Subject: Tracked firefighting robot with water monitor

We run the fire brigades of a group of refineries and tank farms. Our crews still carry monitors up to burning tanks by hand. We want a radio-controlled tracked robot that takes a water monitor there instead. Our own workshops will maintain and repair it. Wheels, tracks and the monitor must come off with hand tools, without opening any electrical enclosure. We expect to take 200 a year.

It must deliver 80 L/s with 12 bar at its inlets, as a straight stream reaching 75 m or as a wide fog. The waterway must hold surges of 16 bar. Supply is by two 80 mm hoses, each 60 m long, with GB 12514.3 couplings. The robot drags both of them full, with pulls up to 3.5 kN, and must keep its water if one hose bursts. The jet must aim from within 5 degrees of level to 80 degrees up, and 80 degrees to each side. It must never tip the machine.

It has to pass gates 920 mm wide, clear debris 90 mm high even at its lowest, and reach 1.3 m/s. Stowed height is at most 1.4 m, and mass at most 700 kg for our tail lifts. The driver needs a view ahead and behind from at least 1.4 m above ground, and one along the jet. It works for an hour at full power.

Expect rain, spray, radiant heat and -20 to 50 °C, to IP65. Flammable gas of group IIB may be present, so the electrical equipment must suit it under IEC 60079.

We can pay about 60,000 euros each. We assume you have the usual workshop and suppliers: forging, moulding, extrusion, machining, gear cutting, sheet metal, welding, foundries, heat treatment and electronics assembly.

**Design reasoning**

**What the water and the hoses demand**

- Recoil: the jet leaves an annulus of 2,160 mm² at 0.080 / 0.00216 = 37 m/s, so it pushes back with 80 × 37 = 3.0 kN. I expect 10 bar under the monitor at that flow, hence 300 N per bar, and 3.6 kN if 12 bar ever stands there.
- Tow: two full hoses hold 2 × 0.00503 m² × 60 m = 0.60 m³, or 600 kg of water. The 3.5 kN pull is taken at a tow eye 205 mm above ground.
- For tipping and grip I use 520 kg, the light side. The sum of the pieces is nearer 590 kg, an estimate to be weighed.

**Keeping the jet from tipping the robot**

The barrel's axis is 658 mm high at the tilt axis. With 12 bar, level and aimed sideways, the jet tips with 3,600 × 0.658 = 2,370 N m. The weight holds with 520 × 9.81 × 0.405 = 2,070 N m. It would go over.

| Option | Result |
|---|---|
| Ballast and widen to 700 kg and 920 mm | 700 × 9.81 × 0.45 = 3,090 N m, factor 1.30 on flat ground; nothing left for a slope, and both limits used up |
| Tie the lowest aim to the pressure | Keeps the robot narrow and light; low aims lose flow |

I take the second. A raised barrel also presses the robot down, at a lever of 533 mm from the tipping edge.

| Pressure under the monitor | Lowest aim | Sideways factor |
|---|---|---|
| 7 bar | level | 2,070 / 1,380 = 1.5 |
| 10 bar | 18° | (2,070 + 490) / 1,880 = 1.36 |
| 12 bar | 24° | (2,070 + 780) / 2,160 = 1.3 |

A pressure transmitter and an inclinometer set the limit. A relief valve under the inlet fork opens at 7 bar, and at 12 only while its coil is fed. A lost signal or the stop button therefore drops the water to a pressure at which even a level jet doesn't tip the robot sideways on flat ground.

**One flameproof hull between the tracks**

Separate flameproof boxes would each need their own joint and glands. One welded hull, 480 mm wide, holds battery, drivers, drive motors and radios. I design it for a 10 bar test.

- The lid is S355, 12 mm thick over the hatches and 10 at its rim, with seven ribs of 36 × 20 mm, each between two M10 screws. The rib at y = 340 carries a strip 145 mm wide: 145 × 396 × 1 N/mm² = 57 kN. As a simple beam with its strip of plate it sees about 310 MPa, against a yield of 345. Each of its two screws takes 29 kN, but 50 N m gives a preload of only about 50 / (0.2 × 0.010) = 25 kN, so the lid could lift in the test. The torque must be raised, or the screws made larger, before then.
- The flame path outside the cord seal is 38 mm wide at the sides and 31 mm at the ends.
- A battery hatch would be handy, but the monitor's foot covers the rear 112 mm of the battery. The lid stays in one piece.

**Driving the tracks within 460 mm**

Motors in line with the sprockets don't fit. Half the inside width is 230 mm, the bell housing takes 78, and the motor alone is 215 long. So each 1.76 kW motor lies lengthwise on a right-angle 30:1 reducer.

- Speed: 3,000 / 30 = 100 rpm on a pitch radius of 143 mm gives 1.5 m/s.
- Tow: 3,500 × 0.143 / 2 = 250 N m a side. The drive gives 155 rated and 360 peak; the reducer bears 260 rated and 420 peak.
- Holding: the spring brakes give 2 × 10 × 30 / 0.143 = 4.2 kN, above the largest horizontal recoil of 3.3 kN.
- Two tapered bearings in a flanged carrier take the belt's pull. A bronze sleeve 26 mm long forms the flame path round the shaft.

Rollers fixed to the frame would be cheaper, but would pass every knock to hull and cameras. Eight sprung arms give about 40 mm of wheel travel. The belly stands at 138 mm, and the front wheels can rise 36.

An idler knock of 20 kN, 55 mm from the axle's 30 mm shoulder, gives 415 MPa, so the axle is 42CrMo4.

**Aiming without fighting the recoil**

The barrel's axis crosses both the pan and the tilt axis, so the recoil makes no torque about either. What is left for tilt, besides the drag of the seals and balls:

- Weight: even with all 13 kg of barrel and water at the tip, 13 × 9.81 × 0.594 = 76 N m.
- Friction: the two guide bands carry about 11 kN between them; at 0.08 and a radius of 43 mm that is 38 N m.

Gearmotor and worm give 6 × 60 × 0.345 = 124 N m, rated at 120. The two loads add up to 114 N m in this worst sum, which leaves little for the seals and balls, so their drag must be worked out, and then tilting under full recoil has to be tested. A spur train would need a brake; a single-start worm at 4.8° locks itself. Pan and tilt share worm, wheel, bearings and motor, which serves the price and the spares shelf.

The monitor's bore is 70 mm. Water runs there at 21 m/s, which costs pressure but keeps the joints small.

A sleeve with 25 mm of stroke turns the stream into fog. An upright sprayer cools the robot.

**Seeing from 1.4 m, stowing under it**

A fixed mast with its lens at 1.4 m would top out at 1,447 mm. A screw actuator of 500 mm stroke puts the lenses at 1,100 mm down and 1,600 up. A third camera hangs under the nozzle and tilts with it. It points 15° below the barrel. Its 60° field, taken across a 16:9 picture, is 36° high. It then reaches 18 - 15 = 3° above the barrel's line, under the nozzle's rim at 20°, so it shows the jet at every aim, from about 3 m ahead. Up to a raise of about 32° it also shows where the jet lands. Pointed 31° below the barrel, it would see only the ground ahead at a level aim. At that aim its box clears the cover by about 24 mm.

**How 200 a year are made**

This volume and the price rule out dies and large moulds.

| Pieces | Material | Process and what it asks |
|---|---|---|
| Hull, lid | S235, S355 | Laser, brake, weld; sealing faces machined after welding |
| Cover | S235, 2 mm | Laser, brake, weld |
| Track frames, arms | S355 | Laser, turn, weld; bearing seats bored last |
| Wheels, sprockets | C45 | Turned; laser-cut teeth |
| Drive shafts, worms | 42CrMo4 | Turned, hardened |
| Inlet fork and bends, riser, loop, tilt housing, outlet | A356 | Sand cast; stock on the tilt housing's cut faces |
| Pedestal, pan housing, barrel, nozzle | 6061-T6 | Milled or turned |
| Worm wheels | Phosphor bronze | Turned; throated teeth milled on a dividing head, as our hob cuts only straight through |
| Control board | FR4 | Etched, placed |

Aluminium in the waterway saves mass. Bought: belts, dampers, motors, reducers, drivers, battery, radios, actuators, valves and hose couplings.

**Hoses, cables and cold**

Each inlet has a GB 12514.3 coupling of size 80, a swivel and a check valve, which the other hose's water shuts. A drain valve empties the pipe behind the hull when pumping stops, against frost. Monitor and mast cables plug into sockets on the lid. The camera cable hangs in a loop for the mast's stroke.

**Assembly and repair**

1. Weld and test the hull; fit reducers and shafts, then motors, electronics and battery.
2. Hang the lid 250 mm above the hull and stand it on four props, so that no hand works under a hanging load. Plug in its leads, take the props out, and screw it down.
3. Fit feed pipe, mast foot and cover.
4. Fit track frames, arms, wheels and sprockets, then lever the belts on with the idlers drawn back and the outer wheels off.
5. Fit inlets, mast head, monitor and nozzle.

The monitor leaves whole after two plugs and eight screws. Breaker and converter fuse are reached from the tail.

**Check against the brief**

| Target | Verdict |
|---|---|
| 80 L/s at 12 bar; 75 m; fog | To be tested; reach estimated at 85 m |
| 16 bar | To be tested. The check valve's 3.5 mm wall sees 1.6 × 44 / 3.5 = 20 MPa; the polymer balls in the swivels are the doubt |
| Aim | Range met: level to 90°, 90° each side. Full flow below 18° is missed: will you accept at most 80 × √(7/10) = 67 L/s at level, rising to 80 at 18° or above, once the weighed centre of gravity has settled both figures? Tilting under full recoil to be tested |
| No tipping | Sideways met by calculation on flat ground, with the weight taken on the centre line; backward, on slopes, and leaning on the springs, to be tested. The weighed centre of gravity must first give the factors for these cases; the smallest then sets the lowest aims and the relief valve's lower pressure and size, which may cost flow |
| 3.5 kN pull | Drive torque met for short pulls; steady pull is 2 × 155 / 0.143 = 2.2 kN. Dragging 60 m of full hose is no short pull, so how long the motors bear 250 N m must be worked out, or larger ones fitted. Grip to be tested: 0.69 is needed at 520 kg |
| One hose burst | To be tested |
| 920 mm gate | Met, 830 mm with the monitor ahead |
| 90 mm debris | Met, 102 mm at full front bump, and about 98 mm under the tail at full rear bump with the front wheels drooped |
| 1.3 m/s | Met, 1.5 m/s |
| 1.4 m stowed | Met, 1,257 mm at the long antenna |
| 700 kg | Met on the estimate of 590 kg; to be weighed |
| 1.4 m view; view along the jet | Met, 1.6 m; the jet lies 15° above the middle of the nozzle camera's picture at every aim, within the 18° that the picture shows there |
| One hour | Met with a new battery at room temperature: 100 Ah / 90 A = 1.1 h; to be tested at -20 °C, and at 50 °C for the heat in the closed hull |
| IP65, -20 to 50 °C, radiant heat | To be tested |
| Group IIB | Hull missed as drawn: the lands at the carrier screws are under 9 mm, and the screws run through the hull's wall in clearance holes, so that joint must be widened and the way along the screws closed before the hull is tested. Missed outside it: the monitor's junction box has a foam gasket and no flame path. The box and all other electrical pieces out there must be certified for IIB, which costs money and mass |
| Hand-tool repair | Met for wheels, tracks and monitor: their nuts, screws and plugs all lie outside the electrical enclosures |
| 60,000 euros | Not costed; served by welded plate, sand castings and the shared worm drives |

Weak spots I accept:

- Reaching the battery or the board means taking off monitor, mast head and cover.
- The 8 mm hull bottom has no rib under the battery and may keep a set of about 0.4 mm after the pressure test. If that strains a flame path, the plate must be thicker.
- The idler has no spring, so the belt slackens at full bump: an estimated 34 mm, against 45 to jump a tooth.

I have yet to put the changes to the carrier joint, the lid's screws and the electrical pieces outside the hull into the model that follows. The gas protection and the tipping limits hold up its release.

design.py (build123d, millimetres) builds the pieces and their assembly, and ends with product, the parts list, where each made piece names the folder of its shop programs. Its other words: bodies: what moves as one, the first standing still; joins: how the copies of a body hold; joints: a tree, each at 0 in the pose drawn; stops: copies that meet at the end of a range; loops: pins that close a linkage; couples: gears, screws, belts and cables; springs: their two ends; order: each copy with the way it comes from, and how far; show: about six seconds of the product at work; bends: pressed aside as the other moves; yearly: how many are made in a year; spec: the ratings, loads, sizes and flows of such a product; drives: what moves each axis; tools: tool points with their payload; harnesses: wires and cables with their ends, holds and runs, cut to length. Part 1 of 6:

FILE: design.py
"""Tracked firefighting robot with an 80 L/s pan and tilt monitor. x runs to its left, y rearward, z up."""
import functools
from collections import defaultdict
from contextlib import contextmanager
from math import acos, atan2, cos, degrees, dist, hypot, pi, radians, sin, tan

from build123d import *


# Hull
HULL_X, HULL_SIDE, HULL_SKIN = 240, 10, 8
HULL_IN = HULL_X - HULL_SIDE
BELLY_Z, RIM_Z, FLANGE_T, LID_T = 138, 333, 12, 10
FLOOR_Z, FLANGE_Z = BELLY_Z + HULL_SKIN, RIM_Z + FLANGE_T
LID_Z = FLANGE_Z + LID_T
NOSE_Y, CHIN_Y, TAIL_Y, HULL_BEND = -555, -432, 624, 18
HULL_LINE = [(NOSE_Y + 4, RIM_Z), (CHIN_Y, BELLY_Z), (TAIL_Y, BELLY_Z), (TAIL_Y, RIM_Z)]
BULKHEADS_Y, BULKHEAD_T = (-365, 5), 6
HATCH_X, HATCHES_Y = 198, ((-502, -385), (-345, -15), (25, 564))
LID_STEP, LID_PLAY = 2, 3  # the lid's rim is faced so deep, and the plate that is left stands in each hatch
RIB, RIB_TIP, TOP_RIBS_Y, UNDER_RIBS_Y = (384, 36, 20), (72, 15), (-386, -247, -150), (70, 186, 340, 476)  # on the lid over the battery, under it below the feed pipe
LID_SCREW_X, LID_ENDS_Y = 219, (-525, 587)
LID_SCREWS = [(s * LID_SCREW_X, y) for s in (-1, 1) for y in sorted((*LID_ENDS_Y, *TOP_RIBS_Y, -40, *UNDER_RIBS_Y))] + [(x, y) for x in (-75, 75) for y in LID_ENDS_Y]
CORD_OUT, CORD_R, CORD_GROOVE = 4, 12, (4.2, 2.3)  # the lid's seal, close round the hatches: the flame path (IEC 60079-1, group IIB) lies unbroken outside it
BUSHINGS = [(-198, 300), (-198, 268), (198, 300)]  # x, z in each bulkhead
BATTERY, BATTERY_Y, MAT_T, PAD_T, PAD_ROOM, CHOCK = (330, 320, 172), -180, 3, 6, 4, 21
STRAP_X, STRAPS_Y, BLOCK_H = 186, (-290, -70), 15
TRAY_Z, TRAY_T = FLOOR_Z + BLOCK_H, 4
TRAY_SCREWS = [(-45, 42), (0, 205), (-100, 428), (100, 428)]
SWITCH_XZ, CHARGE_XZ, FUSE_XZ, RELIEF_XZ, SWITCH_L = (-170, 313), (-110, 310), (-62, 307), (140, 310), 46  # in the tail
TAIL_PAD, TAIL_BOSS_D, TAIL_PAD_T = (-195, -40, 286), 36, 8  # the pad: from x to x, and its lower edge
TAIL_WALL = HULL_SKIN + TAIL_PAD_T
FLOOR_RIBS_Y, FLOOR_RIB_W = (245, 388), 40
LID_EYES = [(s * 100, y) for y in (-300, 450) for s in (-1, 1)]
BMS_Z, BMS_FEET = 262, 190

# Cover
COVER_X, SHEET = 245, 2
LIP_Z, DECK_Z, DECK_FRONT, DECK_REAR, STERN_Y, STERN_Z = 377, 482, -360, 215, 606, 406
GLACIS = (DECK_Z - LIP_Z) / (DECK_FRONT - NOSE_Y)
STERN_SLOPE = (STERN_Z - DECK_Z) / (STERN_Y - DECK_REAR)
POD_X, POD_Z, POD_BACK_X, POD_BACK_Y, RIDGE_X, RIDGE_Z = 124, 430, 163, -408, 73, 438
LAMPS, RANGERS, MICROPHONE = [(-99, 405), (99, 405)], [(-37, 414), (-13, 414)], (41, 414)
COVER_SCREWS_Y, COVER_SCREW_Z, COVER_LUG_T = (-315, 100, 400), 365, 6
CORNER_X, CORNER_Y = 214, 577  # beacon on the right, stop button on the left
ANTENNA_X, ANTENNA_Y, POST_H, ANTENNA_POST_D, ANTENNA_BASE_H, SOCKET_POST_D = 170, 500, 122, 16, 12, 28

# Running gear; places are (y, z)
TRACK_X, TRACK_W, TRACK_PITCH, CARCASS, LUG_H, HORN_H = 340, 150, 60, 12, 16, 22
WHEEL_D, IDLER_D, ROLLER_D = 128, 160, 88
WHEEL_Z, STATION = LUG_H + CARCASS + WHEEL_D / 2, 238
WHEELS = [(378 - STATION * k, WHEEL_Z) for k in range(3)] + [(-456, WHEEL_Z)]
PIVOTS = [(211 - STATION * k, 237) for k in range(3)] + [(-374, 202)]
STRUT_TOPS = [(352 - STATION * k, 327) for k in range(3)] + [(-274, 327)]
STRUT_L, STRUT_LEANS, BUMP, DROOP = 175, (90, 90, 90, 27), 25, 7
STRUT_FEET = [(y - STRUT_L * cos(radians(a)), z - STRUT_L * sin(radians(a))) for (y, z), a in zip(STRUT_TOPS, STRUT_LEANS)]
SPRING_TOP, SEAT_D, COLLAR_T = 152, 44, 6  # along the strut from its lower pin
REAR_SPRING, FRONT_SPRING = (46, 8, 6.5, 110, 117.5), (44, 6.5, 6, 90, 103)  # outside, wire, working coils, fitted and free length
DAMPER_D, DAMPER_TOP, ROD_D, BUFFER_D, BUFFER_L = 28, 115, 12, 25, 20
FORK_SLOT, FORK_DEPTH = 20.6, 21
ROLLERS, IDLER, SPROCKET = [(262, 375), (-15, 381)], (-542, 300), (552, 230)
STANDOFFS = [(ROLLERS[0][0], 313), (ROLLERS[1][0], 313), (-200, 315)]
TEETH, SPROCKET_T, SPROCKET_PCD = 15, 20, 96
WINDOW, TOOTH_W, TOOTH_TIP, TOOTH_RISE = (33, 24), 31.5, 19, 11  # a tooth rises so far past the cord line, through its window in the track
PITCH_R = TEETH * TRACK_PITCH / (2 * pi)
FRAME_T, WEB_T, CHEEK_T, CHEEK_GAP, SLIDE_T = 12, 20, 6, 24, 20
FRAME_X = HULL_X + FRAME_T
FRAME_SCREWS = [(405, 215), (405, 280), (170, 310), (90, 215), (-85, 310), (-150, 215), (-320, 245), (-445, 220)]
SLIDE_SCREWS_Y, SLIDE_HALF, SLIDE_PLATE_T, RAIL, JACK_Y, JACK_T = (-428, -380), 34, 10, (12, 125), -330, 15
SLIDE_Z, SLIDE_SCREW_Z = 284, 276
HUB_D, BOSS_D, ROLLER_BOSS_D, BOSS_HALF, TWIN_IN, TWIN_OUT, DISH = 86, 58, 40, 26, 30, 62, 55
TIGHT, SNUG = 0.02, 0.01  # interference of a ball bearing (sealed, play C3) in its seat and on its journal
WHEEL_PCD, PIVOT_PCD, ROLLER_PCD = 58, 72, 46
CARRIER_PCD, REDUCER_X, MOTOR_X, MOTOR_Y, BELL_D, BELL_GRIP, CRADLE_X = 102, 152, 64, 450, 126, 60, 170

# Waterway and monitor
PIPE_D, PIPE_BORE, BEND_R = 86, 70, 64
FEED_D, FEED_BORE, FEED_Z, FORK_Y, FORK_TRUNK, FORK_BRANCH, SPLAY = 90, 80, 412, 735, 70, 58, 40
INLET_R, INLET_DROOP, POPPET_LIFT, INLET_BORE, INLET_RACE, COUPLING_AT, RELEASE = 130, 20, 13, (70, 24), 52, 78, 8
PEDESTAL, PEDESTAL_REAR, PEDESTAL_STUB, FOOT_PITCH, SADDLE_Y, DRAIN_Y, DRAIN_BOSS_L = 120, 100, 12, 156, 530, 642, 12
RELIEF_Y, RELIEF_SEAT, RELIEF_D, RELIEF_BORE, RELIEF_NIPPLE_L = 715, 33, 62, 48, 50
PAN_Y, BASE_Z, BASE_D, BASE_PCD, PAN_GEAR_Z = -38, 480, 180, 160, 531
TILT_Y, TILT_Z, TILT_GEAR_X, LOOP_X = PAN_Y - 2 * BEND_R, 658, -125, -188
ELEVATION, CAN_RISE = 31, 28
# The tilt runs from level to upright: 3 degrees under level the nozzle camera would meet the cover, so switch and stop come before that.
PAN_RANGE, TILT_RANGE, OVERRUN = (-90, 90), (-ELEVATION, 90 - ELEVATION), 1.5
# The jet pushes back with 300 N a bar of the pedestal's pressure. From the pressure transmitter the controller sets the lowest aim that leaves
# a factor of 1.3 against tipping: level up to 7 bar, 18 degrees at 10, 24 at 12; the board's inclinometer adds the ground's slope.
# The relief valve holds the water to 7 bar, at which by calculation no aim tips the robot sideways on flat ground. Only while its coil is fed does it hold 12: the stop button, a loss of power,
# a lost reading, or a pressure too high for the aim drops the coil.
TAIL_D, BALL_D, BALLS, RACE_R = 85, 8, 32, 4.05
TAIL_FIT, SWIVEL_BORE = TAIL_D - 0.08, TAIL_D + 0.1
JOINT_BORE, JOINT_ROOT, NECK_D, NECK_BORE, NECK_ROOT = 85.5, 80.4, 92, 92.5, 87.4  # pan and tilt run on guide bands, and their metal stays 0.2 apart
PAN_BANDS, TILT_BANDS, BAND_W, BAND_T = (-26.7, 41.5), (-33.5, 44.2), 5.6, 1.5
BAND_ROOT, NECK_BAND_ROOT = (bore - 0.1 - 2 * BAND_T for bore in (JOINT_BORE, NECK_BORE))
PAN_RACES, TILT_RACES = (20, 33), (24, 36)  # from the worm's plane
PAN_SEALS, TILT_SEALS = (-33, 54), (-46, 49.9)
PAN_WEEP, PAN_GUARD, TILT_WEEP, TILT_GUARD, WEEP_D = 50.2, 47, -42.2, -39, 2.5  # what passes a water seal leaves by a weep hole; a second ring guards the gear case
MODULE, FLANK, WHEEL_TEETH, WHEEL_W, WORM_D, WORM_L, BACKLASH = 2, 14.5, 60, 16, 24, 36, 0.25  # two or three teeth are in mesh
CENTRES, LEAD = (MODULE * WHEEL_TEETH + WORM_D) / 2, pi * MODULE
CASE_BORE, PAD, PAD_PITCH, WORM_FLOOR, KEYWAY_R = 128, 58, 46, -37, TAIL_D / 2 + 3.3
CASE_PILOT = CASE_BORE - 0.1
RING_AT, RING_GROOVE, CASE_FLOOR = 8.9, (81.5, 1.7), 10.5  # a wheel's spiral ring, its groove's root and width, and the tilt case's floor behind it
STOP_R, STOP_D, STOP_T, STOP_BAND = 51, 8, 12, (47, 62)
PAN_FLOOR, PAN_COVER_T, PAN_PILOT, SEAL_REBATE = -30, 6, 7, (4, 1.1)  # the rebate takes a 1.5 O-ring round each pilot of a gear case
CASE_FACE, CASE_FLANGE, CASE_PCD, CASE_ANGLES = -31, 166, 150, range(45, 316, 27)
SWIVEL_SCREWS, SWIVEL_PCD = (24, 72, 120, 240, 288, 336), 121
WELL_ANGLE, WELL_D = -45, 20  # panned, each base screw comes under this well or beside the housing, where a socket reaches it
PAN_COVER_SCREWS = [(-59, -58), (34, -72), (-40, 94), (45, 94)]
TILT_SENSORS, SENSOR_FACE, SENSOR_L = [(-46, -38, -12.5), (-22, -57, -12.5)], -64, 66  # tips of the lower and the upper limit switch, and the seat of their nuts
TRIP_ANGLES = (-7, 13)  # a magnet that nears its switch gives 3 mT so far from it, and then up to 13 and 6 mT
CAN_D, CAN_L, CAN_START, CAN_SCREW, CAN_SEAL, CAN_GLAND, MOTOR_SEAT, MOTOR_D = 60, 166, 76, 6, 13.5, 84, 94, 32
CAN_SLOT = (16, 3, 2)  # for the driver that turns a can's lid
BOX, BOX_Y, BOX_Z = (132, 70, 42), -39, 536  # junction box
SPRAYER_X, SPRAYER_Z = -161, 706
BARREL_S, NOZZLE_S, SLEEVE_S, SLEEVE_STROKE, FOG_TEETH = 160, 280, 385, 25, 28  # along the barrel from the tilt axis
ACTUATOR_TURN, ACTUATOR_R, ACTUATOR_EYES = 42, 90, (326, 490)
BRACKET_SCREWS_S, CAMERA_BOX, CAMERA_WALL, CAMERA_Y, CAMERA_Z = (317, 336), 90, 5, -587, 726
CAMERA_SCREWS, CAMERA_SIDE_SCREWS, CAMERA_WEB_S = [(80, 12), (80, -29)], [(23, -8), (23, 8)], 350  # screws: behind the camera's front, and above its middle
CAMERA_DROOP, CAMERA_MID = 15, SHEET + CAMERA_BOX / 2  # the camera looks so far below the barrel; its box is turned about its middle, so far behind the front
CAMERA_TURN = ELEVATION - CAMERA_DROOP

# Mast
MAST_XY, GUIDE_XY, MAST_STROKE, FOOT_T = (175, 281), (185, 335), 500, 8
COLUMN_D, CLAMP_Z, CLAMP_T, HEAD_Z = 38, 1001, 25, 1043
HEAD, HEAD_XY, HEAD_CUT = (106, 194, 104), (175, 342), (34, 20)
GUARD_X, GUARD_REAR = 234, 385
MAST_SCREWS = [(128, 215), (128, 300), (128, 385), (180, 408)]
LIFT_SCREWS = [(-30, -22), (30, -22), (-26, 24), (26, 24)]
HEAD_SOCKET = (212, 262)

# Electrics: middle (x, y) and pitch of the two feet along y
UNITS = {"Servo driver": [(-165, 375, 170), (165, 375, 170)], "Data radio": [(-165, 235, 84)], "Video radio": [(165, 235, 84)],
         "Converter": [(-50, 130, 130)], "Contactor": [(-120, 150, 62)], "Main fuse": [(-172, 85, 90)], "Return bar": [(-115, 71, 70)]}
RETURN_H = 44
BOARD, BOARD_XY, BOARD_LIFT = (180, 120), (100, 105), 10
BOARD_HOLES = [(x, y) for x in (-84, 0, 84) for y in (-54, 54)]
SOCKETS = {  # on the board: pin 1, and the nets in the order of the pins
    "J1": (-80, -24, "VIN GND"),
    "J2": (30, -47, "PAN_1 PAN_2 TILT_1 TILT_2 24V_VALVE VALVE SLEEVE_1 SLEEVE_2"),
    "J3": (58, 32, "PAN_CLOCK_A PAN_CLOCK_B PAN_DATA_A PAN_DATA_B TILT_CLOCK_A TILT_CLOCK_B TILT_DATA_A TILT_DATA_B 5V_PAN 5V_TILT LOWEST HIGHEST VIDEO_1A VIDEO_1B SLEEVE_POT 5V_POT 12V_MONITOR GND"),
    "J4": (-16, 48, "MAST_1 MAST_2 5V_MAST GND MAST_A MAST_B"),
    "J5": (12, 48, "12V_HEAD GND VIDEO_2A VIDEO_2B 12V_HEAD GND VIDEO_3A VIDEO_3B"),
    "J6": (-42, -47, "12V_COVER LAMP 12V_COVER LAMP 12V_COVER GND RANGE_1 12V_COVER GND RANGE_2 12V_COVER GND SOUND 12V_COVER BEACON STOP_FEED STOP GND"),
    "J7": (-42, 48, "CAN_H CAN_L STOP GND"),
    "J8": (62, 48, "CAN_H CAN_L STOP GND"),
    "J9": (-80, 32, "STOP RUN"),
    "J10": (-66, 48, "+12V GND TX RX"),
    "J11": (36, 48, "12V_RADIO GND SOUND GND VIDEO_1A VIDEO_1B VIDEO_2A VIDEO_2B VIDEO_3A VIDEO_3B"),
    "J13": (64, -4, "5V_GAUGE GND PRESSURE"),
    "J14": (80, -4, "STOP RELIEF")}
ONE_ROW, SPARE_PINS = ("J10", "J13"), {"J5": 4, "J6": 2}  # a plug fits only sockets with its own order of pins
TRUNK_POSTS, COVER_GLAND = [(150, 150), (184, 112)], (75, 96)  # the monitor's signals and its power
LID_SOCKETS = [(80, 160), (95, 260), (125, 44)]  # mast actuator, head cameras, pressure transmitter
LARGE_MOUTH, SMALL_MOUTH, SOCKET_STEM = 22, 16, 8
SIDES = {"right": -1, "left": 1}

S235, S355, C45, ALLOY, STAINLESS, BRONZE = "mild steel S235", "structural steel S355", "steel C45", "alloy steel 42CrMo4", "stainless steel 304", "phosphor bronze"
ALU, ALU_SHEET, CAST_ALU = "aluminium 6061-T6", "aluminium 5052-H32", "aluminium A356"
RED, BLACK, GREY, ANODISED, ZINC, FLAKE = "#dc2622 paint", "#1d1e20 paint", "#bfc1c3 paint", "black anodised", "zinc steel", "black zinc flake"
X, Y, Z = Vector(1, 0, 0), Vector(0, 1, 0), Vector(0, 0, 1)
ON_BASE = (Align.CENTER, Align.CENTER, Align.MIN)

# ---------------------------------------------------------------- features
PIECES, FEATURES = {}, [{"sections": [], "holes": []}]


def piece(entry):
    """Lists a piece under its function's name. The solid keeps its turned sections and its table of holes for the shop."""
    def listed(function):
        folder = function.__name__[5:]
        PIECES[folder.replace("_", " ").capitalize()] = entry if "bought" in entry else {"folder": folder, **entry}

        @functools.cache
        def build():
            FEATURES.append({"sections": [], "holes": []})
            part = function()
            part.features = {**entry, **FEATURES.pop(), "name": folder}
            return part
        return build
    return listed


def made(material, finish, **words):
    return piece({"material": material, "finish": finish, **words})


def bought(what, finish, grams, material="steel", **words):
    return piece({"bought": what, "finish": finish, "grams": grams, "material": material, **words})


def thread(male, d, pitch, z0, z1, place=Location()):
    return {"male": male, "d": d, "pitch": pitch, "from": list((place * Pos(0, 0, z0)).position), "to": list((place * Pos(0, 0, z1)).position)}


COARSE = {3: 0.5, 4: 0.7, 5: 0.8, 6: 1, 8: 1.25, 10: 1.5, 12: 1.75}


def facing(point, way, across=None):
    """A place whose z points along way."""
    return Plane(origin=point, z_dir=way, x_dir=across).location


def polar(r, angle, centre=(0, 0)):
    return centre[0] + r * cos(radians(angle)), centre[1] + r * sin(radians(angle))


def circle(count, pcd, z, start=45, way=Z):
    return [facing((*polar(pcd / 2, start + 360 * k / count), z), way) for k in range(count)]


def radial(r, angle, z):
    return facing((*polar(r, angle), z), (*polar(1, angle), 0), Z)


def spots(points, z):
    return [Pos(x, y, z) for x, y in points]


def square(pitch, other=None):
    return [(i * pitch / 2, j * (other or pitch) / 2) for i in (-1, 1) for j in (-1, 1)]


def outline(points):
    """A face through (x, y) corners; a third figure rounds that corner, or chamfers it if negative."""
    with BuildSketch(mode=Mode.PRIVATE) as sketch:
        turn = sum(a[0] * b[1] - b[0] * a[1] for a, b in zip(points, [*points[1:], points[0]]))
        Polygon(*[p[:2] for p in (points if turn > 0 else points[::-1])], align=None)
        for x, y, size in (p for p in points if len(p) == 3):
            corner = sketch.vertices().sort_by_distance((x, y, 0))[0]
            fillet(corner, size) if size > 0 else chamfer(corner, -size)
    return sketch.sketch.face()


def oblong(x0, x1, y0, y1, r=0):
    return [(x, y, r) if r else (x, y) for x, y in ((x0, y0), (x1, y0), (x1, y1), (x0, y1))]


def both_sides(points):
    return [*points, *[(-p[0], *p[1:]) for p in reversed(points)]]


def prism(points, height, plane=Plane.XY, mode=Mode.ADD, taper=0):
    extrude(plane * outline(points), height, dir=plane.z_dir, mode=mode, taper=taper)


def turned(*points, races=()):
    """Revolves a section of (diameter, z) corners about z, less the ball races at the heights given."""
    half = outline([(p[0] / 2, *p[1:]) for p in points])
    for z in races:
        half = half.cut(Pos(TAIL_D / 2, z) * Face(Wire.make_circle(RACE_R))).face()
    FEATURES[-1]["sections"].append(half)
    revolve(Plane.XZ * half, Axis.Z)


def ring(d, bore, z0, z1, edge=0):
    turned(*oblong(bore, d, z0, z1, -edge))


def groove(d, root, z, width):
    """The corners of a groove, in the order of rising z."""
    return [(d, z - width / 2), (root, z - width / 2), (root, z + width / 2), (d, z + width / 2)]


def post(d, height, *places, mode=Mode.ADD):
    with Locations(*places or [Location()]):
        Cylinder(d / 2, height, align=ON_BASE, mode=mode)


def pocket(d, depth, *places):
    post(d, depth, *[p * Pos(0, 0, -depth) for p in places], mode=Mode.SUBTRACT)


def hexagon(flats, z0, z1, mode=Mode.ADD):
    prism([polar(flats / 2 / cos(pi / 6), 60 * k) for k in range(6)], z1 - z0, Plane.XY.offset(z0), mode)


def slot(length, width, depth, place, mode=Mode.SUBTRACT):
    with BuildSketch(mode=Mode.PRIVATE) as sketch:
        SlotOverall(length, width)
    extrude(place * sketch.sketch.face(), -depth, mode=mode)


def drilled(d, depth, places, blind=False, sink=0, **words):
    """Drilled holes; a blind one ends in the drill's point, sink is a countersink's diameter."""
    pocket(d, depth, *places)
    if blind:
        with Locations(*[p * Pos(0, 0, -depth) * Rot(180, 0, 0) for p in places]):
            Cone(d / 2, 0, 0.3 * d, align=ON_BASE, mode=Mode.SUBTRACT)
    if sink:
        with Locations(*[p * Rot(180, 0, 0) for p in places]):
            Cone(sink / 2, d / 2, (sink - d) / 2, align=ON_BASE, mode=Mode.SUBTRACT)
    FEATURES[-1]["holes"] += [{"place": p, "d": d, "depth": depth, "blind": blind, "sink": sink, **words} for p in places]


def tapped(m, depth, places, blind=False, pitch=None):
    pitch = pitch or COARSE[m]
    core = {(8, 1.25): 6.8, (12, 1.75): 10.2}.get((m, pitch), round(m - pitch, 1))
    drilled(core, depth + 2 * pitch * blind, places, blind, tap=m, pitch=pitch, tap_depth=depth)
    pocket(m, depth, *places)


def folded(line, t, r, width, plane):
    """A strip of thickness t on the left of a line of corners, with inside radius r, drawn out along the plane's normal."""
    ways = [(Vector(b) - Vector(a)).normalized() for a, b in zip(line, line[1:])]
    near, far = [], []
    for point, before, after in zip(line, [ways[0], *ways], [*ways, ways[-1]]):
        other = Vector(point) + Z.cross(before + after) * (t / (1 + before.dot(after)))
        turn = before.cross(after).Z
        radii = [(), ()] if abs(turn) < 1e-9 else [(r + t,), (r,)] if turn > 0 else [(r,), (r + t,)]
        near.append((*point, *radii[0]))
        far.append((other.X, other.Y, *radii[1]))
    prism(near + far[::-1], width, plane)


def bend_path(radius, angle, before=0, after=0):
    """A pipe's centre line in the XY plane: along +x into the origin, then bending toward +y."""
    end = Vector(polar(radius, angle - 90, (0, radius)))
    with BuildLine(mode=Mode.PRIVATE) as path:
        if before:
            Line((-before, 0), (0, 0))
        CenterArc((0, radius), radius, -90, angle)
        if after:
            Line(end, end + Vector(polar(after, angle)))
    return path.wire()


def pipe(d, path, mode=Mode.ADD):
    sweep(Plane(path @ 0, x_dir=Z, z_dir=path % 0) * Face(Wire.make_circle(d / 2)), path, mode=mode)


def facet(corners):
    """The plane and the flat outline of a sheet whose inner face has these corners, anticlockwise from outside."""
    a, b, c = map(Vector, corners[:3])
    plane = Plane(a, x_dir=b - a, z_dir=(b - a).cross(c - a))
    return plane, [tuple(plane.to_local_coords(Vector(p)))[:2] for p in corners]


# ---------------------------------------------------------------- hull
@made(S235, GREY)
def make_hull_side():
    nose, chin, heel, tail = HULL_LINE
    with BuildPart() as p:
        prism([nose, (*chin, HULL_BEND + HULL_SKIN), (*heel, HULL_BEND + HULL_SKIN), tail], HULL_SIDE)
        pocket(80.4, HULL_SIDE, Pos(*SPROCKET, HULL_SIDE))
        pocket(11, HULL_SIDE, *[Pos(*SPROCKET) * c for c in circle(4, CARRIER_PCD, HULL_SIDE)])
        tapped(10, HULL_SIDE, spots(FRAME_SCREWS, HULL_SIDE))
    return p.part


def on_tail(x, z, out=0):
    return facing((x, TAIL_Y + out, z), Y)


@made(S355, GREY)
def make_hull_bottom():  # it spans the battery's chamber without a rib, at the hull's test pressure
    nose, chin = Vector(HULL_LINE[0]), Vector(HULL_LINE[1])
    rake = (chin - nose).normalized()
    start = nose + rake * (HULL_SKIN * rake.X / -rake.Y)  # its inner edge meets the flange
    with BuildPart() as p:
        folded([(start.X, start.Y), *HULL_LINE[1:]], HULL_SKIN, HULL_BEND, 2 * HULL_IN, Plane.YZ.offset(-HULL_IN))
        drilled(22, HULL_SKIN, [on_tail(*at) for at in (SWITCH_XZ, CHARGE_XZ, FUSE_XZ)], ream=True)
        tapped(16, HULL_SKIN, [on_tail(*RELIEF_XZ)], pitch=1.5)
    return p.part


@made(S235, GREY)
def make_tail_pad():  # reamed with the skin behind it: flame paths to IEC 60079-1, group IIB
    with BuildPart() as p:
        prism(oblong(*TAIL_PAD, RIM_Z, 3), TAIL_PAD_T)
        drilled(22, TAIL_PAD_T, spots((SWITCH_XZ, CHARGE_XZ, FUSE_XZ), TAIL_PAD_T), ream=True)
    return p.part


@made(S235, GREY)
def make_tail_boss():  # tapped with the skin behind it, for the relief valve's socket
    with BuildPart() as p:
        Cylinder(TAIL_BOSS_D / 2, TAIL_PAD_T, align=ON_BASE)
        tapped(16, TAIL_PAD_T, spots([(0, 0)], TAIL_PAD_T), pitch=1.5)
    return p.part


@made(S355, GREY)
def make_floor_rib():  # under the tray
    with BuildPart() as p:
        Box(FLOOR_RIB_W, BLOCK_H, 2 * HULL_IN, align=ON_BASE)
    return p.part


@made(S235, GREY)
def make_bulkhead():
    with BuildPart() as p:
        prism(oblong(-HULL_IN, HULL_IN, FLOOR_Z, RIM_Z, -5), BULKHEAD_T)
        pocket(20, BULKHEAD_T, *spots(BUSHINGS, BULKHEAD_T))
        tapped(5, BULKHEAD_T, spots([(s * BMS_FEET / 2, BMS_Z) for s in (-1, 1)], BULKHEAD_T))
    return p.part


@made(S235, GREY)
def make_hull_flange():
    with BuildPart() as p:
        prism(oblong(-COVER_X, COVER_X, NOSE_Y, TAIL_Y + 5, 2), FLANGE_T)
        for y0, y1 in HATCHES_Y:
            prism(oblong(-HATCH_X, HATCH_X, y0, y1, 8), FLANGE_T, mode=Mode.SUBTRACT)
        tapped(10, FLANGE_T, spots(LID_SCREWS, FLANGE_T))
    return p.part


def cord_line(out=0):
    reach = CORD_OUT + out
    return oblong(-HATCH_X - reach, HATCH_X + reach, HATCHES_Y[0][0] - reach, HATCHES_Y[-1][1] + reach, CORD_R + out)


PEDESTAL_SCREWS = [(x, PAN_Y + y) for x, y in square(FOOT_PITCH)]
SADDLE_SCREWS = [(s * 58, SADDLE_Y) for s in (-1, 1)]
ANTENNAS = [(s * ANTENNA_X, ANTENNA_Y) for s in (-1, 1)]
LID_FIELD_X, LID_FIELDS_Y = HATCH_X - LID_PLAY, [(y0 + LID_PLAY, y1 - LID_PLAY) for y0, y1 in HATCHES_Y]


@made(S355, GREY)
def make_lid():  # flameproof, in one piece; once monitor, mast head and cover are off and the relief valve is unplugged, it is hoisted with feed pipe and mast on it
    (width, depth), plate = CORD_GROOVE, LID_T + LID_STEP
    with BuildPart() as p:
        prism(oblong(-COVER_X + SHEET + 0.5, COVER_X - SHEET - 0.5, -540, 601, 6), LID_T)
        for y0, y1 in LID_FIELDS_Y:
            prism(oblong(-LID_FIELD_X, LID_FIELD_X, y0, y1), -LID_STEP)
        extrude(outline(cord_line(width / 2)).cut(outline(cord_line(-width / 2))), depth, dir=Z, mode=Mode.SUBTRACT)
        drilled(11, LID_T, spots(LID_SCREWS, LID_T))
        tapped(10, plate, spots(PEDESTAL_SCREWS + LID_EYES, LID_T))
        tapped(8, plate, spots(MAST_SCREWS + SADDLE_SCREWS, LID_T))
        pocket(ANTENNA_POST_D + 0.4, plate, *spots(ANTENNAS, LID_T))
        pocket(SOCKET_POST_D + 0.4, plate, *spots(TRUNK_POSTS, LID_T))
        tapped(16, plate, spots([*LID_SOCKETS, COVER_GLAND], LID_T), pitch=1.5)
    return p.part


@made(S355, GREY)
def make_lid_rib():  # takes the pressure of an explosion in the hull to the screw at each of its ends
    (length, height, thickness), (taper, tip) = RIB, RIB_TIP
    with BuildPart() as p:
        prism(both_sides([(length / 2, 0), (length / 2, tip, 5), (length / 2 - taper, height, 20)]), thickness)
    return p.part


@bought("lifting eye bolt M10 x 13, 230 kg", ZINC, 110, threads=[thread(True, 10, 1.5, 0, -13)])
def make_lifting_eye():
    with BuildPart() as p:
        turned((0, -13), (10, -13, -1), (10, 0), (25, 0), (20, 8), (0, 8))
        with Locations(facing((0, 0, 22.5), X)):
            Torus(17.5, 4.9)
    return p.part


@made(S235, GREY)
def make_socket_post():  # brings a socket of the monitor up through the deck; the cover lifts off over it
    with BuildPart() as p:
        ring(SOCKET_POST_D, 18, -LID_T, POST_H)
        tapped(20, 11, [Pos(0, 0, POST_H)], blind=True, pitch=1.5)
    return p.part


@bought("O-ring cord 3 mm, spliced, EPDM", "black rubber", 25, "rubber EPDM")
def make_lid_seal():
    with BuildPart() as p:
        pipe(3, outline(cord_line()).outer_wire())
    return p.part


@made(S235, GREY)
def make_floor_block():
    with BuildPart() as p:
        post(22, BLOCK_H)
        tapped(8, BLOCK_H, [Pos(0, 0, BLOCK_H)])
    return p.part


@made(S235, GREY)
def make_thread_cap():  # welded over a tapped hole inside the hull, so that it doesn't pass the seal
    with BuildPart() as p:
        turned((12, 0), (20, 0), (20, 9, -1), (0, 9), (0, 7), (12, 7))
    return p.part


@made(S235, GREY)
def make_battery_chock():
    with BuildPart() as p:
        prism(oblong(-40, 40, -CHOCK / 2, CHOCK / 2, 2), BLOCK_H)
    return p.part


@made(S235, GREY)
def make_tow_eye():
    with BuildPart() as p:
        prism([(0, -40), (70, -25, 22), (70, 25, 22), (0, 40)], FLANGE_T)
        pocket(28, FLANGE_T, Pos(42, 0, FLANGE_T))
    return p.part


@made(S235, GREY)
def make_cover_lug():
    with BuildPart() as p:
        prism([(-15, -10), (15, -10), (15, 10, 4), (-15, 10, 4)], COVER_LUG_T)
        tapped(6, COVER_LUG_T, [Pos(0, 0, COVER_LUG_T)])
    return p.part


@made(S235, ZINC)
def make_battery_strap():
    half, top = BATTERY[0] / 2 + 1.5, MAT_T + BATTERY[2] + PAD_ROOM - BLOCK_H
    with BuildPart() as p:
        folded(both_sides([(-STRAP_X - 11, 0), (-half, 0), (-half, top)]), SHEET, SHEET, 40, Plane.XZ.offset(-20))
        pocket(9, SHEET, Pos(-STRAP_X, 0, SHEET), Pos(STRAP_X, 0, SHEET))
    return p.part


@bought("self-adhesive EPDM foam strip 40 x 6", "black rubber", 12, "foam")
def make_strap_pad():
    with BuildPart() as p:
        Box(BATTERY[0] - 20, 40, PAD_T, align=ON_BASE)
    return p.part


@made("rubber EPDM", "black rubber")
def make_battery_mat():
    with BuildPart() as p:
        prism(oblong(-BATTERY[0] / 2, BATTERY[0] / 2, -BATTERY[1] / 2, BATTERY[1] / 2, 10), MAT_T)
    return p.part


UNIT_SCREWS = [(x, y + s * feet / 2) for places in UNITS.values() for x, y, feet in places for s in (-1, 1)]
BOARD_POSTS = [(BOARD_XY[0] + x, BOARD_XY[1] + y) for x, y in BOARD_HOLES]


@made(ALU_SHEET, "aluminium")
def make_electronics_tray():
    with BuildPart() as p:
        prism(both_sides([(196, 29, 8), (196, 472, 8), (128, 472, 8), (128, 444, 8)]), TRAY_T)
        pocket(9, TRAY_T, *spots(TRAY_SCREWS, TRAY_T))
        tapped(4, TRAY_T, spots(UNIT_SCREWS, TRAY_T))
        tapped(3, TRAY_T, spots(BOARD_POSTS, TRAY_T))
    return p.part


# ---------------------------------------------------------------- cover
def glacis_z(y):
    return LIP_Z + (y - NOSE_Y) * GLACIS


def stern_z(y):
    return DECK_Z + (y - DECK_REAR) * STERN_SLOPE


def on_stern(x, y):
    return facing((x, y, stern_z(y)), (0, -STERN_SLOPE, 1), X)


NOSE_IN, STERN_IN, TUNNEL_Y = NOSE_Y + SHEET, STERN_Y - SHEET, DECK_REAR - 15
POD_NEAR, POD_FAR = (NOSE_IN + 0.42, POD_Z - SHEET), (POD_BACK_Y, glacis_z(POD_BACK_Y))
POD_TOP = facet(both_sides([(POD_X - SHEET, *POD_NEAR), (POD_BACK_X, *POD_FAR)]))
POD_CHEEK = facet([(POD_X - SHEET, NOSE_IN + 0.55, POD_Z - SHEET), (POD_X - SHEET, NOSE_IN + 0.55, glacis_z(NOSE_IN + 0.55)), (POD_BACK_X, *POD_FAR)])
RIDGE_NEAR, RIDGE_FAR = (POD_NEAR[0], RIDGE_Z - SHEET), (DECK_FRONT - 4, glacis_z(DECK_FRONT - 4))
RIDGE_TOP = facet(both_sides([(RIDGE_X, *RIDGE_NEAR), (RIDGE_X, *RIDGE_FAR)]))


@made(S235, RED)
def make_cover_deck():
    line = [(STERN_IN, stern_z(STERN_IN)), (DECK_REAR, DECK_Z), (DECK_FRONT, DECK_Z), (NOSE_IN, glacis_z(NOSE_IN))]
    top, (x, y) = Plane.XY.offset(DECK_Z), MAST_XY
    with BuildPart() as p:
        folded(line, SHEET, SHEET, 2 * COVER_X, Plane.YZ.offset(-COVER_X))
        prism(oblong(-RIDGE_X - 0.2, RIDGE_X + 0.2, TUNNEL_Y, STERN_Y), -100, top, Mode.SUBTRACT)
        prism(oblong(-POD_X + 3, POD_X - 3, -5, 140), -SHEET, Plane((0, NOSE_Y, LIP_Z), X, (0, -GLACIS, 1)), Mode.SUBTRACT)  # under the lamp pod
        pocket(BASE_D + 6, SHEET, Pos(0, PAN_Y, DECK_Z))
        prism([(x - 27, y - 84, 4), (GUARD_X + 2, y - 84, 2), (GUARD_X + 2, y), (x - 27, y)], -60, top, Mode.SUBTRACT)  # round the mast
        prism([(x - 27, -9), (GUARD_X + 2, -9), (GUARD_X + 2, GUARD_REAR + 23 - y, 2), (x - 8, GUARD_REAR + 23 - y, 4), (x - 27, 20, 4)], -SHEET, Plane(on_stern(0, y)), Mode.SUBTRACT)
        pocket(SOCKET_POST_D + 5, SHEET, *spots(TRUNK_POSTS, DECK_Z))
        pocket(ANTENNA_POST_D + 4, SHEET, *[on_stern(*a) for a in ANTENNAS])
        pocket(22.4, SHEET, on_stern(-CORNER_X, CORNER_Y), on_stern(CORNER_X, CORNER_Y))
    return p.part


@made(S235, RED)
def make_cover_side():
    front, rear = SHEET * hypot(1, GLACIS), SHEET * hypot(1, STERN_SLOPE)
    with BuildPart() as p:
        prism([(NOSE_IN, FLANGE_Z), (STERN_IN, FLANGE_Z), (STERN_IN, stern_z(STERN_IN) - rear), (DECK_REAR + (rear - SHEET) / STERN_SLOPE, DECK_Z - SHEET, 3),
               (DECK_FRONT + (front - SHEET) / GLACIS, DECK_Z - SHEET, 3), (NOSE_IN, glacis_z(NOSE_IN) - front)], SHEET)
        pocket(7, SHEET, *[Pos(y, COVER_SCREW_Z, SHEET) for y in COVER_SCREWS_Y])
    return p.part


@made(S235, RED)
def make_cover_nose():
    with BuildPart() as p:
        prism(both_sides([(COVER_X, FLANGE_Z), (COVER_X, LIP_Z + 0.5), (POD_X, LIP_Z + 0.5), (POD_X, POD_Z), (RIDGE_X, POD_Z), (RIDGE_X, RIDGE_Z)]), SHEET)
        pocket(36.4, SHEET, *spots(LAMPS, SHEET))
        pocket(16.4, SHEET, *spots([*RANGERS, MICROPHONE], SHEET))
    return p.part


@made(S235, RED)
def make_cover_tail():
    gap = FEED_D / 2 + 2
    with BuildPart() as p:
        prism(both_sides([(COVER_X, FLANGE_Z), (COVER_X, STERN_Z), (RIDGE_X, STERN_Z), (RIDGE_X, DECK_Z, 4)]), SHEET)
        slot(2 * (FEED_Z - FLANGE_Z + gap), 2 * gap, SHEET, Pos(0, FLANGE_Z, SHEET) * Rot(0, 0, 90))
    return p.part


@made(S235, RED)
def make_cover_tunnel():
    with BuildPart() as p:
        folded(both_sides([(RIDGE_X, -82), (RIDGE_X, 0)]), SHEET, SHEET, STERN_IN - TUNNEL_Y, Plane.XZ)
    return p.part


@made(S235, RED)
def make_pod_top():
    with BuildPart() as p:
        prism(POD_TOP[1], SHEET)
    return p.part


@made(S235, RED)
def make_pod_cheek():
    top, foot, tip = POD_CHEEK[1]
    with BuildPart() as p:
        prism([top, foot, (*tip, 0.5)], SHEET)
    return p.part


@made(S235, RED)
def make_ridge_top():
    with BuildPart() as p:
        prism(RIDGE_TOP[1], SHEET)
    return p.part


@made(S235, RED)
def make_ridge_side():
    with BuildPart() as p:
        prism([(POD_NEAR[0], POD_Z + 0.1), (POD_BACK_Y + 6.2, glacis_z(POD_BACK_Y + 6.2)), (*RIDGE_FAR, 0.5), RIDGE_NEAR], SHEET)
    return p.part


@made(ALU, ANODISED, threads=[thread(True, 36, 1, 2, 7)])
def make_lamp_body():
    with BuildPart() as p:
        turned((12, -22), (41, -22, -1), (41, 0), (34, 0), (34, 2), (36, 2), (36, 7, -0.7), (30, 7), (30, -18), (12, -18))
    return p.part


@made(ALU, "#55575a anodised", threads=[thread(False, 36, 1, 0, 5)])
def make_lamp_bezel():
    with BuildPart() as p:
        turned((36, 0), (44, 0), (44, 10, -1.5), (32, 10, -0.5), (32, 8), (36.4, 8), (36.4, 5), (36, 5))
    return p.part


@bought("toughened glass disc 34 x 3", "clear", 7, "glass")
def make_lamp_glass():
    with BuildPart() as p:
        post(34, 3)
    return p.part


@bought("LED spot lamp module 12 V 3 W with reflector and solder pins", "chrome", 15, "aluminium")
def make_lamp_module():  # its pins are potted once they are wired
    with BuildPart() as p:
        turned((0, -4), (11.8, -4), (11.8, 0), (29.8, 0), (29.8, 24), (28, 24), (9, 10), (6, 10), (6, 14, 2.5), (0, 14))
    return p.part


@bought("ultrasonic range sensor M16 x 1, 12 V, with lead", "stainless steel", 30)
def make_range_sensor():
    with BuildPart() as p:
        turned((0, -30), (16, -30), (16, 0), (19, 0), (19, 4, -1), (11, 4), (10, 1), (0, 1))
    return p.part


@bought("microphone with sintered flame arrester M16 x 1, 12 V, with lead", "stainless steel", 45)
def make_microphone():
    with BuildPart() as p:
        turned((0, -30), (16, -30), (16, 0), (22, 0), (22, 11, -2), (6, 11), (6, 8), (0, 8))
        hexagon(25, 0, 6)
    return p.part


@bought("LED beacon 12 V 2 W, M22 stem, IP67, with potted lead", "#d01818 plastic", 60, "PC")
def make_beacon():
    with BuildPart() as p:
        turned((0, -20), (22, -20), (22, 0), (48, 0), (48, 7), (45, 7), *groove(45, 43.5, 14, 1.5), (45, 38, 20), (0, 38))
    return p.part


@bought("emergency stop button, 22 mm mushroom, 1 NC, 24 V 3 A, IP67, with potted lead", "#d01818 plastic", 70, "PC")
def make_stop_button():
    with BuildPart() as p:
        turned((0, -24), (22, -24), (22, 0), (30, 0), (30, 8), (18, 8), (18, 14), (40, 14), (40, 26, 8), (0, 26))
    return p.part


for fitting, size, fine in (("Range sensor", 16, 1), ("Microphone", 16, 1), ("Beacon", 22, 1.5), ("Stop button", 22, 1.5)):
    PIECES[fitting]["threads"] = [thread(True, size, fine, 0, -14)]


# ---------------------------------------------------------------- running gear
def track_arcs():
    """The cord line as (centre, radius, start, sweep), anticlockwise in (y, z): an arc on each wheel, and a bowed span to the next."""
    half = CARCASS / 2
    wheels = [(SPROCKET, PITCH_R), *[(r, ROLLER_D / 2 + half) for r in ROLLERS], (IDLER, IDLER_D / 2 + half), *[(WHEELS[k], WHEEL_D / 2 + half) for k in (3, 0)]]
    bows = (2400, 4000, 3900, 330, 0, 410)  # the span on the ground is straight; in all 51 pitches
    spans = []
    for (a, ra), (b, rb), bow in zip(wheels, wheels[1:] + wheels[:1], bows):
        if not bow:
            spans.append((None, dist(a, b), 270, 270))
            continue
        opening = acos(((bow - ra) ** 2 + dist(a, b) ** 2 - (bow - rb) ** 2) / (2 * (bow - ra) * dist(a, b)))
        centre = polar(bow - ra, degrees(atan2(b[1] - a[1], b[0] - a[0]) + opening), a)
        spans.append((centre, bow, *[degrees(atan2(w[1] - centre[1], w[0] - centre[0])) for w in (a, b)]))
    arcs = []
    for k, (centre, bow, start, end) in enumerate(spans):
        arcs += [(*wheels[k], spans[k - 1][3], (start - spans[k - 1][3]) % 360), (centre, bow, start, (end - start) % 360)]
    return arcs


def track_links():
    """A place on the cord line for each steel core: x points outward, y along the track."""
    arcs = track_arcs()
    lengths = [r * radians(turn) if centre else r for centre, r, _, turn in arcs]
    count, places = round(sum(lengths) / TRACK_PITCH), []
    for link in range(2 * count):
        run, k = link * sum(lengths) / (2 * count), 0
        while run > lengths[k]:
            run, k = run - lengths[k], k + 1
        centre, r, start, _ = arcs[k]
        angle = start + degrees(run / r) if centre else start
        places.append(Pos(polar(r, angle, centre) if centre else (WHEELS[3][0] + run, LUG_H + CARCASS / 2)) * Rot(0, 0, angle))
    return places[::2], places[1::2]


def track_face(out):
    with BuildLine(mode=Mode.PRIVATE) as line:
        for centre, r, start, turn in track_arcs():
            if centre:
                ThreePointArc(*[polar(r + out, start + turn * k / 2, centre) for k in range(3)])
            else:
                Line(*[(WHEELS[k][0], LUG_H + CARCASS / 2 - out) for k in (3, 0)])
    return Face(line.wire())


@bought("rubber track belt 150 x 60 x 51, steel cores, flame-retardant", "#3a3b3d rubber", 21000, "rubber")
def make_track():
    half, edge = CARCASS / 2, TRACK_W / 2
    cores, windows = track_links()
    with BuildPart() as lug:
        prism([(0, -18), (half + LUG_H, -6), (half + LUG_H, 6), (0, 18)], TRACK_W - 1, Plane.XY.offset(0.5 - edge))
        prism(both_sides([(edge, 0), (edge, half + 11), (edge - 10, half + LUG_H), (52, half + LUG_H), (45, half + LUG_H - 4, 6), (38, half + LUG_H), (26, half + LUG_H), (13, half + 4)]), 40, Plane.ZX.offset(-20), Mode.INTERSECT)
    with BuildPart() as horns:
        prism([(-1, -13), (-half - HORN_H, -5, 3), (-half - HORN_H, 5, 3), (-1, 13)], 56, Plane.XY.offset(-28))
        prism(both_sides([(28, 0), (24, -half - HORN_H), (16, -half - HORN_H), (13, -half + 1)]), 40, Plane.ZX.offset(-20), Mode.INTERSECT)
    with BuildPart() as window:
        prism(both_sides([(WINDOW[0] / 2 + 9, -12), (WINDOW[0] / 2, -3), (WINDOW[0] / 2, 15)]), WINDOW[1], Plane((0, 0, -WINDOW[1] / 2), -Y, Z))
    with BuildPart() as p:
        extrude(track_face(half).cut(track_face(-half)), edge, dir=Z, both=True)
        with Locations(*cores):
            add([lug.part, horns.part])
        with Locations(*windows):
            add(window.part, mode=Mode.SUBTRACT)
    return p.part


@made(S355, BLACK)
def make_track_frame():
    with BuildPart() as p:
        prism([(430, 195, 15), (430, 331, 8), (-545, 331, 8), (-545, 280, 20), (-440, 168, 20), (-330, 168, 20), (-295, 195, 20)], FRAME_T)
        pocket(40, FRAME_T, *spots(PIVOTS, FRAME_T))
        pocket(12, FRAME_T, *spots(FRAME_SCREWS, FRAME_T))
        tapped(12, FRAME_T, [Pos(y, SLIDE_SCREW_Z, FRAME_T) for y in SLIDE_SCREWS_Y])
    return p.part


STUB_SHOULDER, STUB_END = TRACK_X - 30 - FRAME_X, TRACK_X + 28.3 - FRAME_X
STANDOFF_L = TRACK_X + CHEEK_GAP / 2 - FRAME_X


@made(S355, BLACK)
def make_pivot_stub():
    with BuildPart() as p:
        turned((0, -9), (39.7, -9, -1), (39.7, 0), (50, 0), (50, STUB_SHOULDER, -1), (29.88, STUB_SHOULDER), (29.88, STUB_END, -1), (0, STUB_END))
        tapped(10, 20, [Pos(0, 0, STUB_END)], blind=True)
    return p.part


@made(S355, BLACK)
def make_standoff():
    with BuildPart() as p:
        Box(40, 30, STANDOFF_L + CHEEK_T, align=ON_BASE)
    return p.part


def roller_cheek(k):
    """A plate that carries a strut's top pin and a return roller's boss, about its standoff."""
    pin, rise = Vector(STRUT_TOPS[k]) - Vector(STANDOFFS[k]), ROLLERS[k][1] - STANDOFFS[k][1]
    prism([(-28, -23, 4), (28, -23, 4), (28, pin.Y - 15, 6), (pin.X + 15, pin.Y - 15, 12), (pin.X + 15, pin.Y + 17, 12), (17, pin.Y + 22, 6), (17, rise - 8), (-17, rise - 8), (-28, 22, 6)], CHEEK_T)
    prism(oblong(-20.2, 20.2, -15.2, 15.2), CHEEK_T, mode=Mode.SUBTRACT)
    pocket(ROLLER_BOSS_D + 0.2, CHEEK_T, Pos(0, rise, CHEEK_T))
    drilled(10.1, CHEEK_T, [Pos(pin.X, pin.Y, CHEEK_T)])


@made(S355, BLACK)
def make_rear_cheek():
    with BuildPart() as p:
        roller_cheek(0)
    return p.part


@made(S355, BLACK)
def make_middle_cheek():
    with BuildPart() as p:
        roller_cheek(1)
    return p.part

@made(S355, BLACK)
def make_front_cheek():
    rear, front = (Vector(top) - Vector(STANDOFFS[2]) for top in STRUT_TOPS[2:])
    with BuildPart() as p:
        prism([(-28, -23, 6), (28, -23, 6), (rear.X - 26, rear.Y - 15, 6), (rear.X + 15, rear.Y - 15, 6), (rear.X + 15, rear.Y + 20, 6), (front.X - 15, front.Y + 20, 12), (front.X - 15, front.Y - 13, 14)], CHEEK_T)
        prism(oblong(-20.2, 20.2, -15.2, 15.2), CHEEK_T, mode=Mode.SUBTRACT)
        drilled(10.1, CHEEK_T, [Pos(pin.X, pin.Y, CHEEK_T) for pin in (rear, front)])
    return p.part


def boss(d, seat, width):
    """A tube with a bearing seat at each end."""
    land, seat = BOSS_HALF - width, seat - TIGHT
    turned((seat, -BOSS_HALF, -0.5), (d, -BOSS_HALF, -1), (d, BOSS_HALF, -1), (seat, BOSS_HALF, -0.5), (seat, land), (seat - 5, land), (seat - 5, -land), (seat, -land))


@made(S355, BLACK)
def make_roller_boss():
    with BuildPart() as p:
        boss(ROLLER_BOSS_D, 32, 9)  # 6002 bearings
    return p.part


@made(S355, BLACK)
def make_wheel_boss():
    with BuildPart() as p:
        boss(BOSS_D, 47, 14)  # 6204 bearings
    return p.part


HUB_NIPPLE = radial(HUB_D / 2, 0, -1)


@made(S355, BLACK)
def make_arm_hub():
    with BuildPart() as p:
        turned((36, -28, -0.5), (HUB_D, -28, -2), (HUB_D, 38, -0.5), (52, 38), (52, 26), (36, 26, -0.5))
        tapped(5, 10, circle(4, PIVOT_PCD, 38, 0), blind=True)
        tapped(6, 25.5, [HUB_NIPPLE])  # greases the room between the bushes
    return p.part


def arm_layout(k):
    """An arm's length, its direction, and the strut's pin seen along it."""
    arm, pin = Vector(WHEELS[k]) - Vector(PIVOTS[k]), Vector(STRUT_FEET[k]) - Vector(PIVOTS[k])
    angle = degrees(atan2(arm.Y, arm.X))
    return arm.length, angle, pin.rotate(Axis.Z, -angle)


def arm_ends(length, pin):
    pocket(HUB_D + 0.2, WEB_T, Pos(0, 0, WEB_T))
    pocket(BOSS_D + 0.2, WEB_T, Pos(length, 0, WEB_T))
    drilled(10.1, WEB_T, [Pos(pin.X, pin.Y, WEB_T)])


@made(S355, BLACK)
def make_trailing_arm():
    length, _, pin = arm_layout(0)
    with BuildPart() as p:
        prism([(20, -28), (length - 10, -20), (length - 10, 20), (pin.X + 19, 20, 5), (pin.X + 11, pin.Y + 13, 11), (pin.X - 11, pin.Y + 13, 11), (pin.X - 19, 20, 5), (20, 28)], WEB_T)
        arm_ends(length, pin)
    return p.part


@made(S355, BLACK)
def make_leading_arm():
    length, _, pin = arm_layout(3)
    with BuildPart() as p:
        prism([(20, 28), (length - 10, 20), (length - 10, -20), (52, -28, 25), (pin.X + 8, pin.Y - 13, 12), (pin.X - 13, pin.Y - 13, 12), (pin.X - 13, pin.Y + 10, 12), (pin.X + 2, -30)], WEB_T)
        arm_ends(length, pin)
    return p.part


@made(BRONZE, "bronze")
def make_arm_bush():
    with BuildPart() as p:
        turned((30, -20, -0.5), (36.05, -20, -0.7), (36.05, 0), (45, 0), (45, 2), (30, 2, -0.7))
    return p.part


@bought("V-ring seal for a 50 shaft, NBR", "black rubber", 5, "rubber NBR")
def make_pivot_seal():
    with BuildPart() as p:
        turned((48.5, -9), (57, -9), (59, -4), (53, -4), (60, -0.6), (59, 0.2), (48.5, -3.2))
    return p.part


@bought("grease nipple DIN 71412 A, M6, stainless", "stainless steel", 3, "stainless steel", threads=[thread(True, 6, 1, 0, -5.5)])
def make_grease_nipple():
    with BuildPart() as p:
        turned((0, -5.5), (6, -5.5, -0.5), (6, 4), (4.5, 6), (6.5, 8.5), (4, 11), (0, 11))
        hexagon(7, 0, 3)
    return p.part


@made(S235, ZINC)
def make_thrust_washer():
    with BuildPart() as p:
        post(44, 4)
        pocket(10.5, 4, Pos(0, 0, 4))
    return p.part


def cap(d, height, room, deep, pcd, screw):
    turned((room, 0), (d, 0, -0.5), (d, height, -1.5), (0, height), (0, deep), (room, deep))
    drilled(screw + 0.5, height, circle(4, pcd, height), sink=2.24 * screw)


@made(ALU, BLACK)
def make_pivot_cap():
    with BuildPart() as p:
        cap(88, 8, 40, 3, PIVOT_PCD, 5)
    return p.part


@made(ALU, BLACK)
def make_wheel_cap():
    with BuildPart() as p:
        cap(76, 11, 40, 7, WHEEL_PCD, 5)
    return p.part


@made(ALU, BLACK)
def make_roller_cap():
    with BuildPart() as p:
        cap(62, 8, 30, 4, ROLLER_PCD, 4)
    return p.part


@made(C45, BLACK)
def make_road_wheel():  # all steel, with no rubber tyre
    with BuildPart() as p:
        turned((20, BOSS_HALF, -0.5), (28, BOSS_HALF), (28, TWIN_IN), (WHEEL_D, TWIN_IN, 3), (WHEEL_D, TWIN_OUT, 4), (112, TWIN_OUT, 2), (104, DISH, 2), (40, DISH), (40, 50), (20, 50, -0.5))
        tapped(5, 11, circle(4, WHEEL_PCD, DISH), blind=True)
    return p.part


@made(C45, BLACK)
def make_return_roller():
    with BuildPart() as p:
        turned((15, BOSS_HALF, -0.5), (20, BOSS_HALF), (20, TWIN_IN), (ROLLER_D, TWIN_IN, 3), (ROLLER_D, 56, 3), (76, 56), (70, 52), (30, 52), (30, 46), (15, 46, -0.5))
        tapped(4, 10, circle(4, ROLLER_PCD, 52), blind=True)
    return p.part


def axle(collar, inner, d, seat, m, end):
    """A live axle: collar, bearing journal, wheel seat, relief and thread, the same at both ends."""
    half = [(collar, inner), (d + SNUG, inner), (d + SNUG, BOSS_HALF - 1), (d - 0.03, BOSS_HALF), (d - 0.03, seat, -0.7), (m - 2.6, seat), (m - 2.6, seat + 3), (m, seat + 3), (m, end, -1.2), (0, end)]
    turned(*[(p[0], -p[1], *p[2:]) for p in reversed(half)], *half)


@made(C45, "blackened steel", threads=[thread(True, 16, 1.5, s * 49, s * 60) for s in (-1, 1)])
def make_wheel_axle():
    with BuildPart() as p:
        axle(25, 12, 20, 46, 16, 60)
    return p.part


@made(C45, "blackened steel", threads=[thread(True, 12, 1.5, s * 45, s * 54) for s in (-1, 1)])
def make_roller_axle():
    with BuildPart() as p:
        axle(19, 17, 15, 42, 12, 54)
    return p.part


DAMPER = "hydraulic shock absorber, 32 stroke, 3 kN at 1 m/s, threaded body M28 x 1.5 with fork, chromed 12 rod, wiper and rebound stop"


@bought(DAMPER, "blackened steel", 420, threads=[thread(True, DAMPER_D, 1.5, 32, DAMPER_TOP)])
def make_strut_barrel():
    gland = DAMPER_TOP - 10
    floor = gland - 10 - DROOP - BUMP
    with BuildPart() as p:
        turned((0, -12), (36, -12, -1), (36, 26), (DAMPER_D, 30), (DAMPER_D, DAMPER_TOP, -1), (ROD_D + 0.1, DAMPER_TOP), (ROD_D + 0.1, gland), (22, gland), (22, floor), (0, floor))
        prism(oblong(-20, 20, -FORK_SLOT / 2, FORK_SLOT / 2), -40, Plane.XY.offset(FORK_DEPTH), Mode.SUBTRACT)
        pocket(10.1, 36, radial(18, 90, 0))
    return p.part


@bought(DAMPER, "chrome", 85, threads=[thread(True, 10, 1.5, SPRING_TOP, SPRING_TOP + 10)])
def make_strut_rod():
    piston = DAMPER_TOP - 10 - DROOP
    with BuildPart() as p:
        turned((0, piston - 10), (21.9, piston - 10), (21.9, piston), (ROD_D, piston), (ROD_D, SPRING_TOP), (10, SPRING_TOP), (10, SPRING_TOP + 10, -1), (0, SPRING_TOP + 10))
    return p.part


@made(C45, FLAKE)
def make_strut_eye():
    with BuildPart() as p:
        turned((0, SPRING_TOP), (SEAT_D, SPRING_TOP), (SEAT_D, SPRING_TOP + 4), (23, SPRING_TOP + 4), (23, STRUT_L + 12, -2), (0, STRUT_L + 12))
        tapped(10, 11, [facing((0, 0, SPRING_TOP), -Z)], blind=True)
        drilled(10.1, 23, [radial(11.5, 90, STRUT_L)])
    return p.part


@made(C45, FLAKE, threads=[thread(False, DAMPER_D, 1.5, 0, -COLLAR_T)])
def make_spring_collar():  # sets the ride height
    with BuildPart() as p:
        ring(SEAT_D, DAMPER_D, -COLLAR_T, 0)
        drilled(3, 4, [radial(SEAT_D / 2, a, -COLLAR_T / 2) for a in (90, 270)], blind=True)  # for a pin spanner
    return p.part


def coil(sizes):
    outside, wire, _, fitted, _ = sizes
    ring(outside, outside - 2 * wire, 0, fitted)


@made("spring steel", BLACK)
def make_strut_spring():  # shot-peened SiCr wire, 117 N/mm: 880 N as drawn, and 720 MPa with the bump stop crushed
    with BuildPart() as p:
        coil(REAR_SPRING)
    return p.part


@made("spring steel", BLACK)
def make_front_strut_spring():  # 57 N/mm: 750 N as drawn, and 760 MPa with the bump stop crushed
    with BuildPart() as p:
        coil(FRONT_SPRING)
    return p.part


@made("rubber NR", "black rubber")
def make_bump_stop():  # takes the last 8 of the stroke
    with BuildPart() as p:
        post(BUFFER_D, BUFFER_L)
        pocket(ROD_D, BUFFER_L, Pos(0, 0, BUFFER_L))
    return p.part


@made("stainless steel 420", "stainless steel")
def make_strut_pin():
    with BuildPart() as p:
        turned((0, -40.5), (9.95, -40.5, -0.8), *groove(9.95, 8, -37, 1.1), (9.95, 0), (15, 0), (15, 4, -1.2), (0, 4))
    return p.part


SLACKEN, TIGHTEN = 20, 15  # the idler's travel
SLIDE_END = JACK_Y - SLACKEN
SLIDE_SLOT = ((sum(SLIDE_SCREWS_Y) + TIGHTEN - SLACKEN) / 2 - IDLER[0], SLIDE_SCREWS_Y[1] - SLIDE_SCREWS_Y[0] + SLACKEN + TIGHTEN + 13, 13)  # middle, length, width
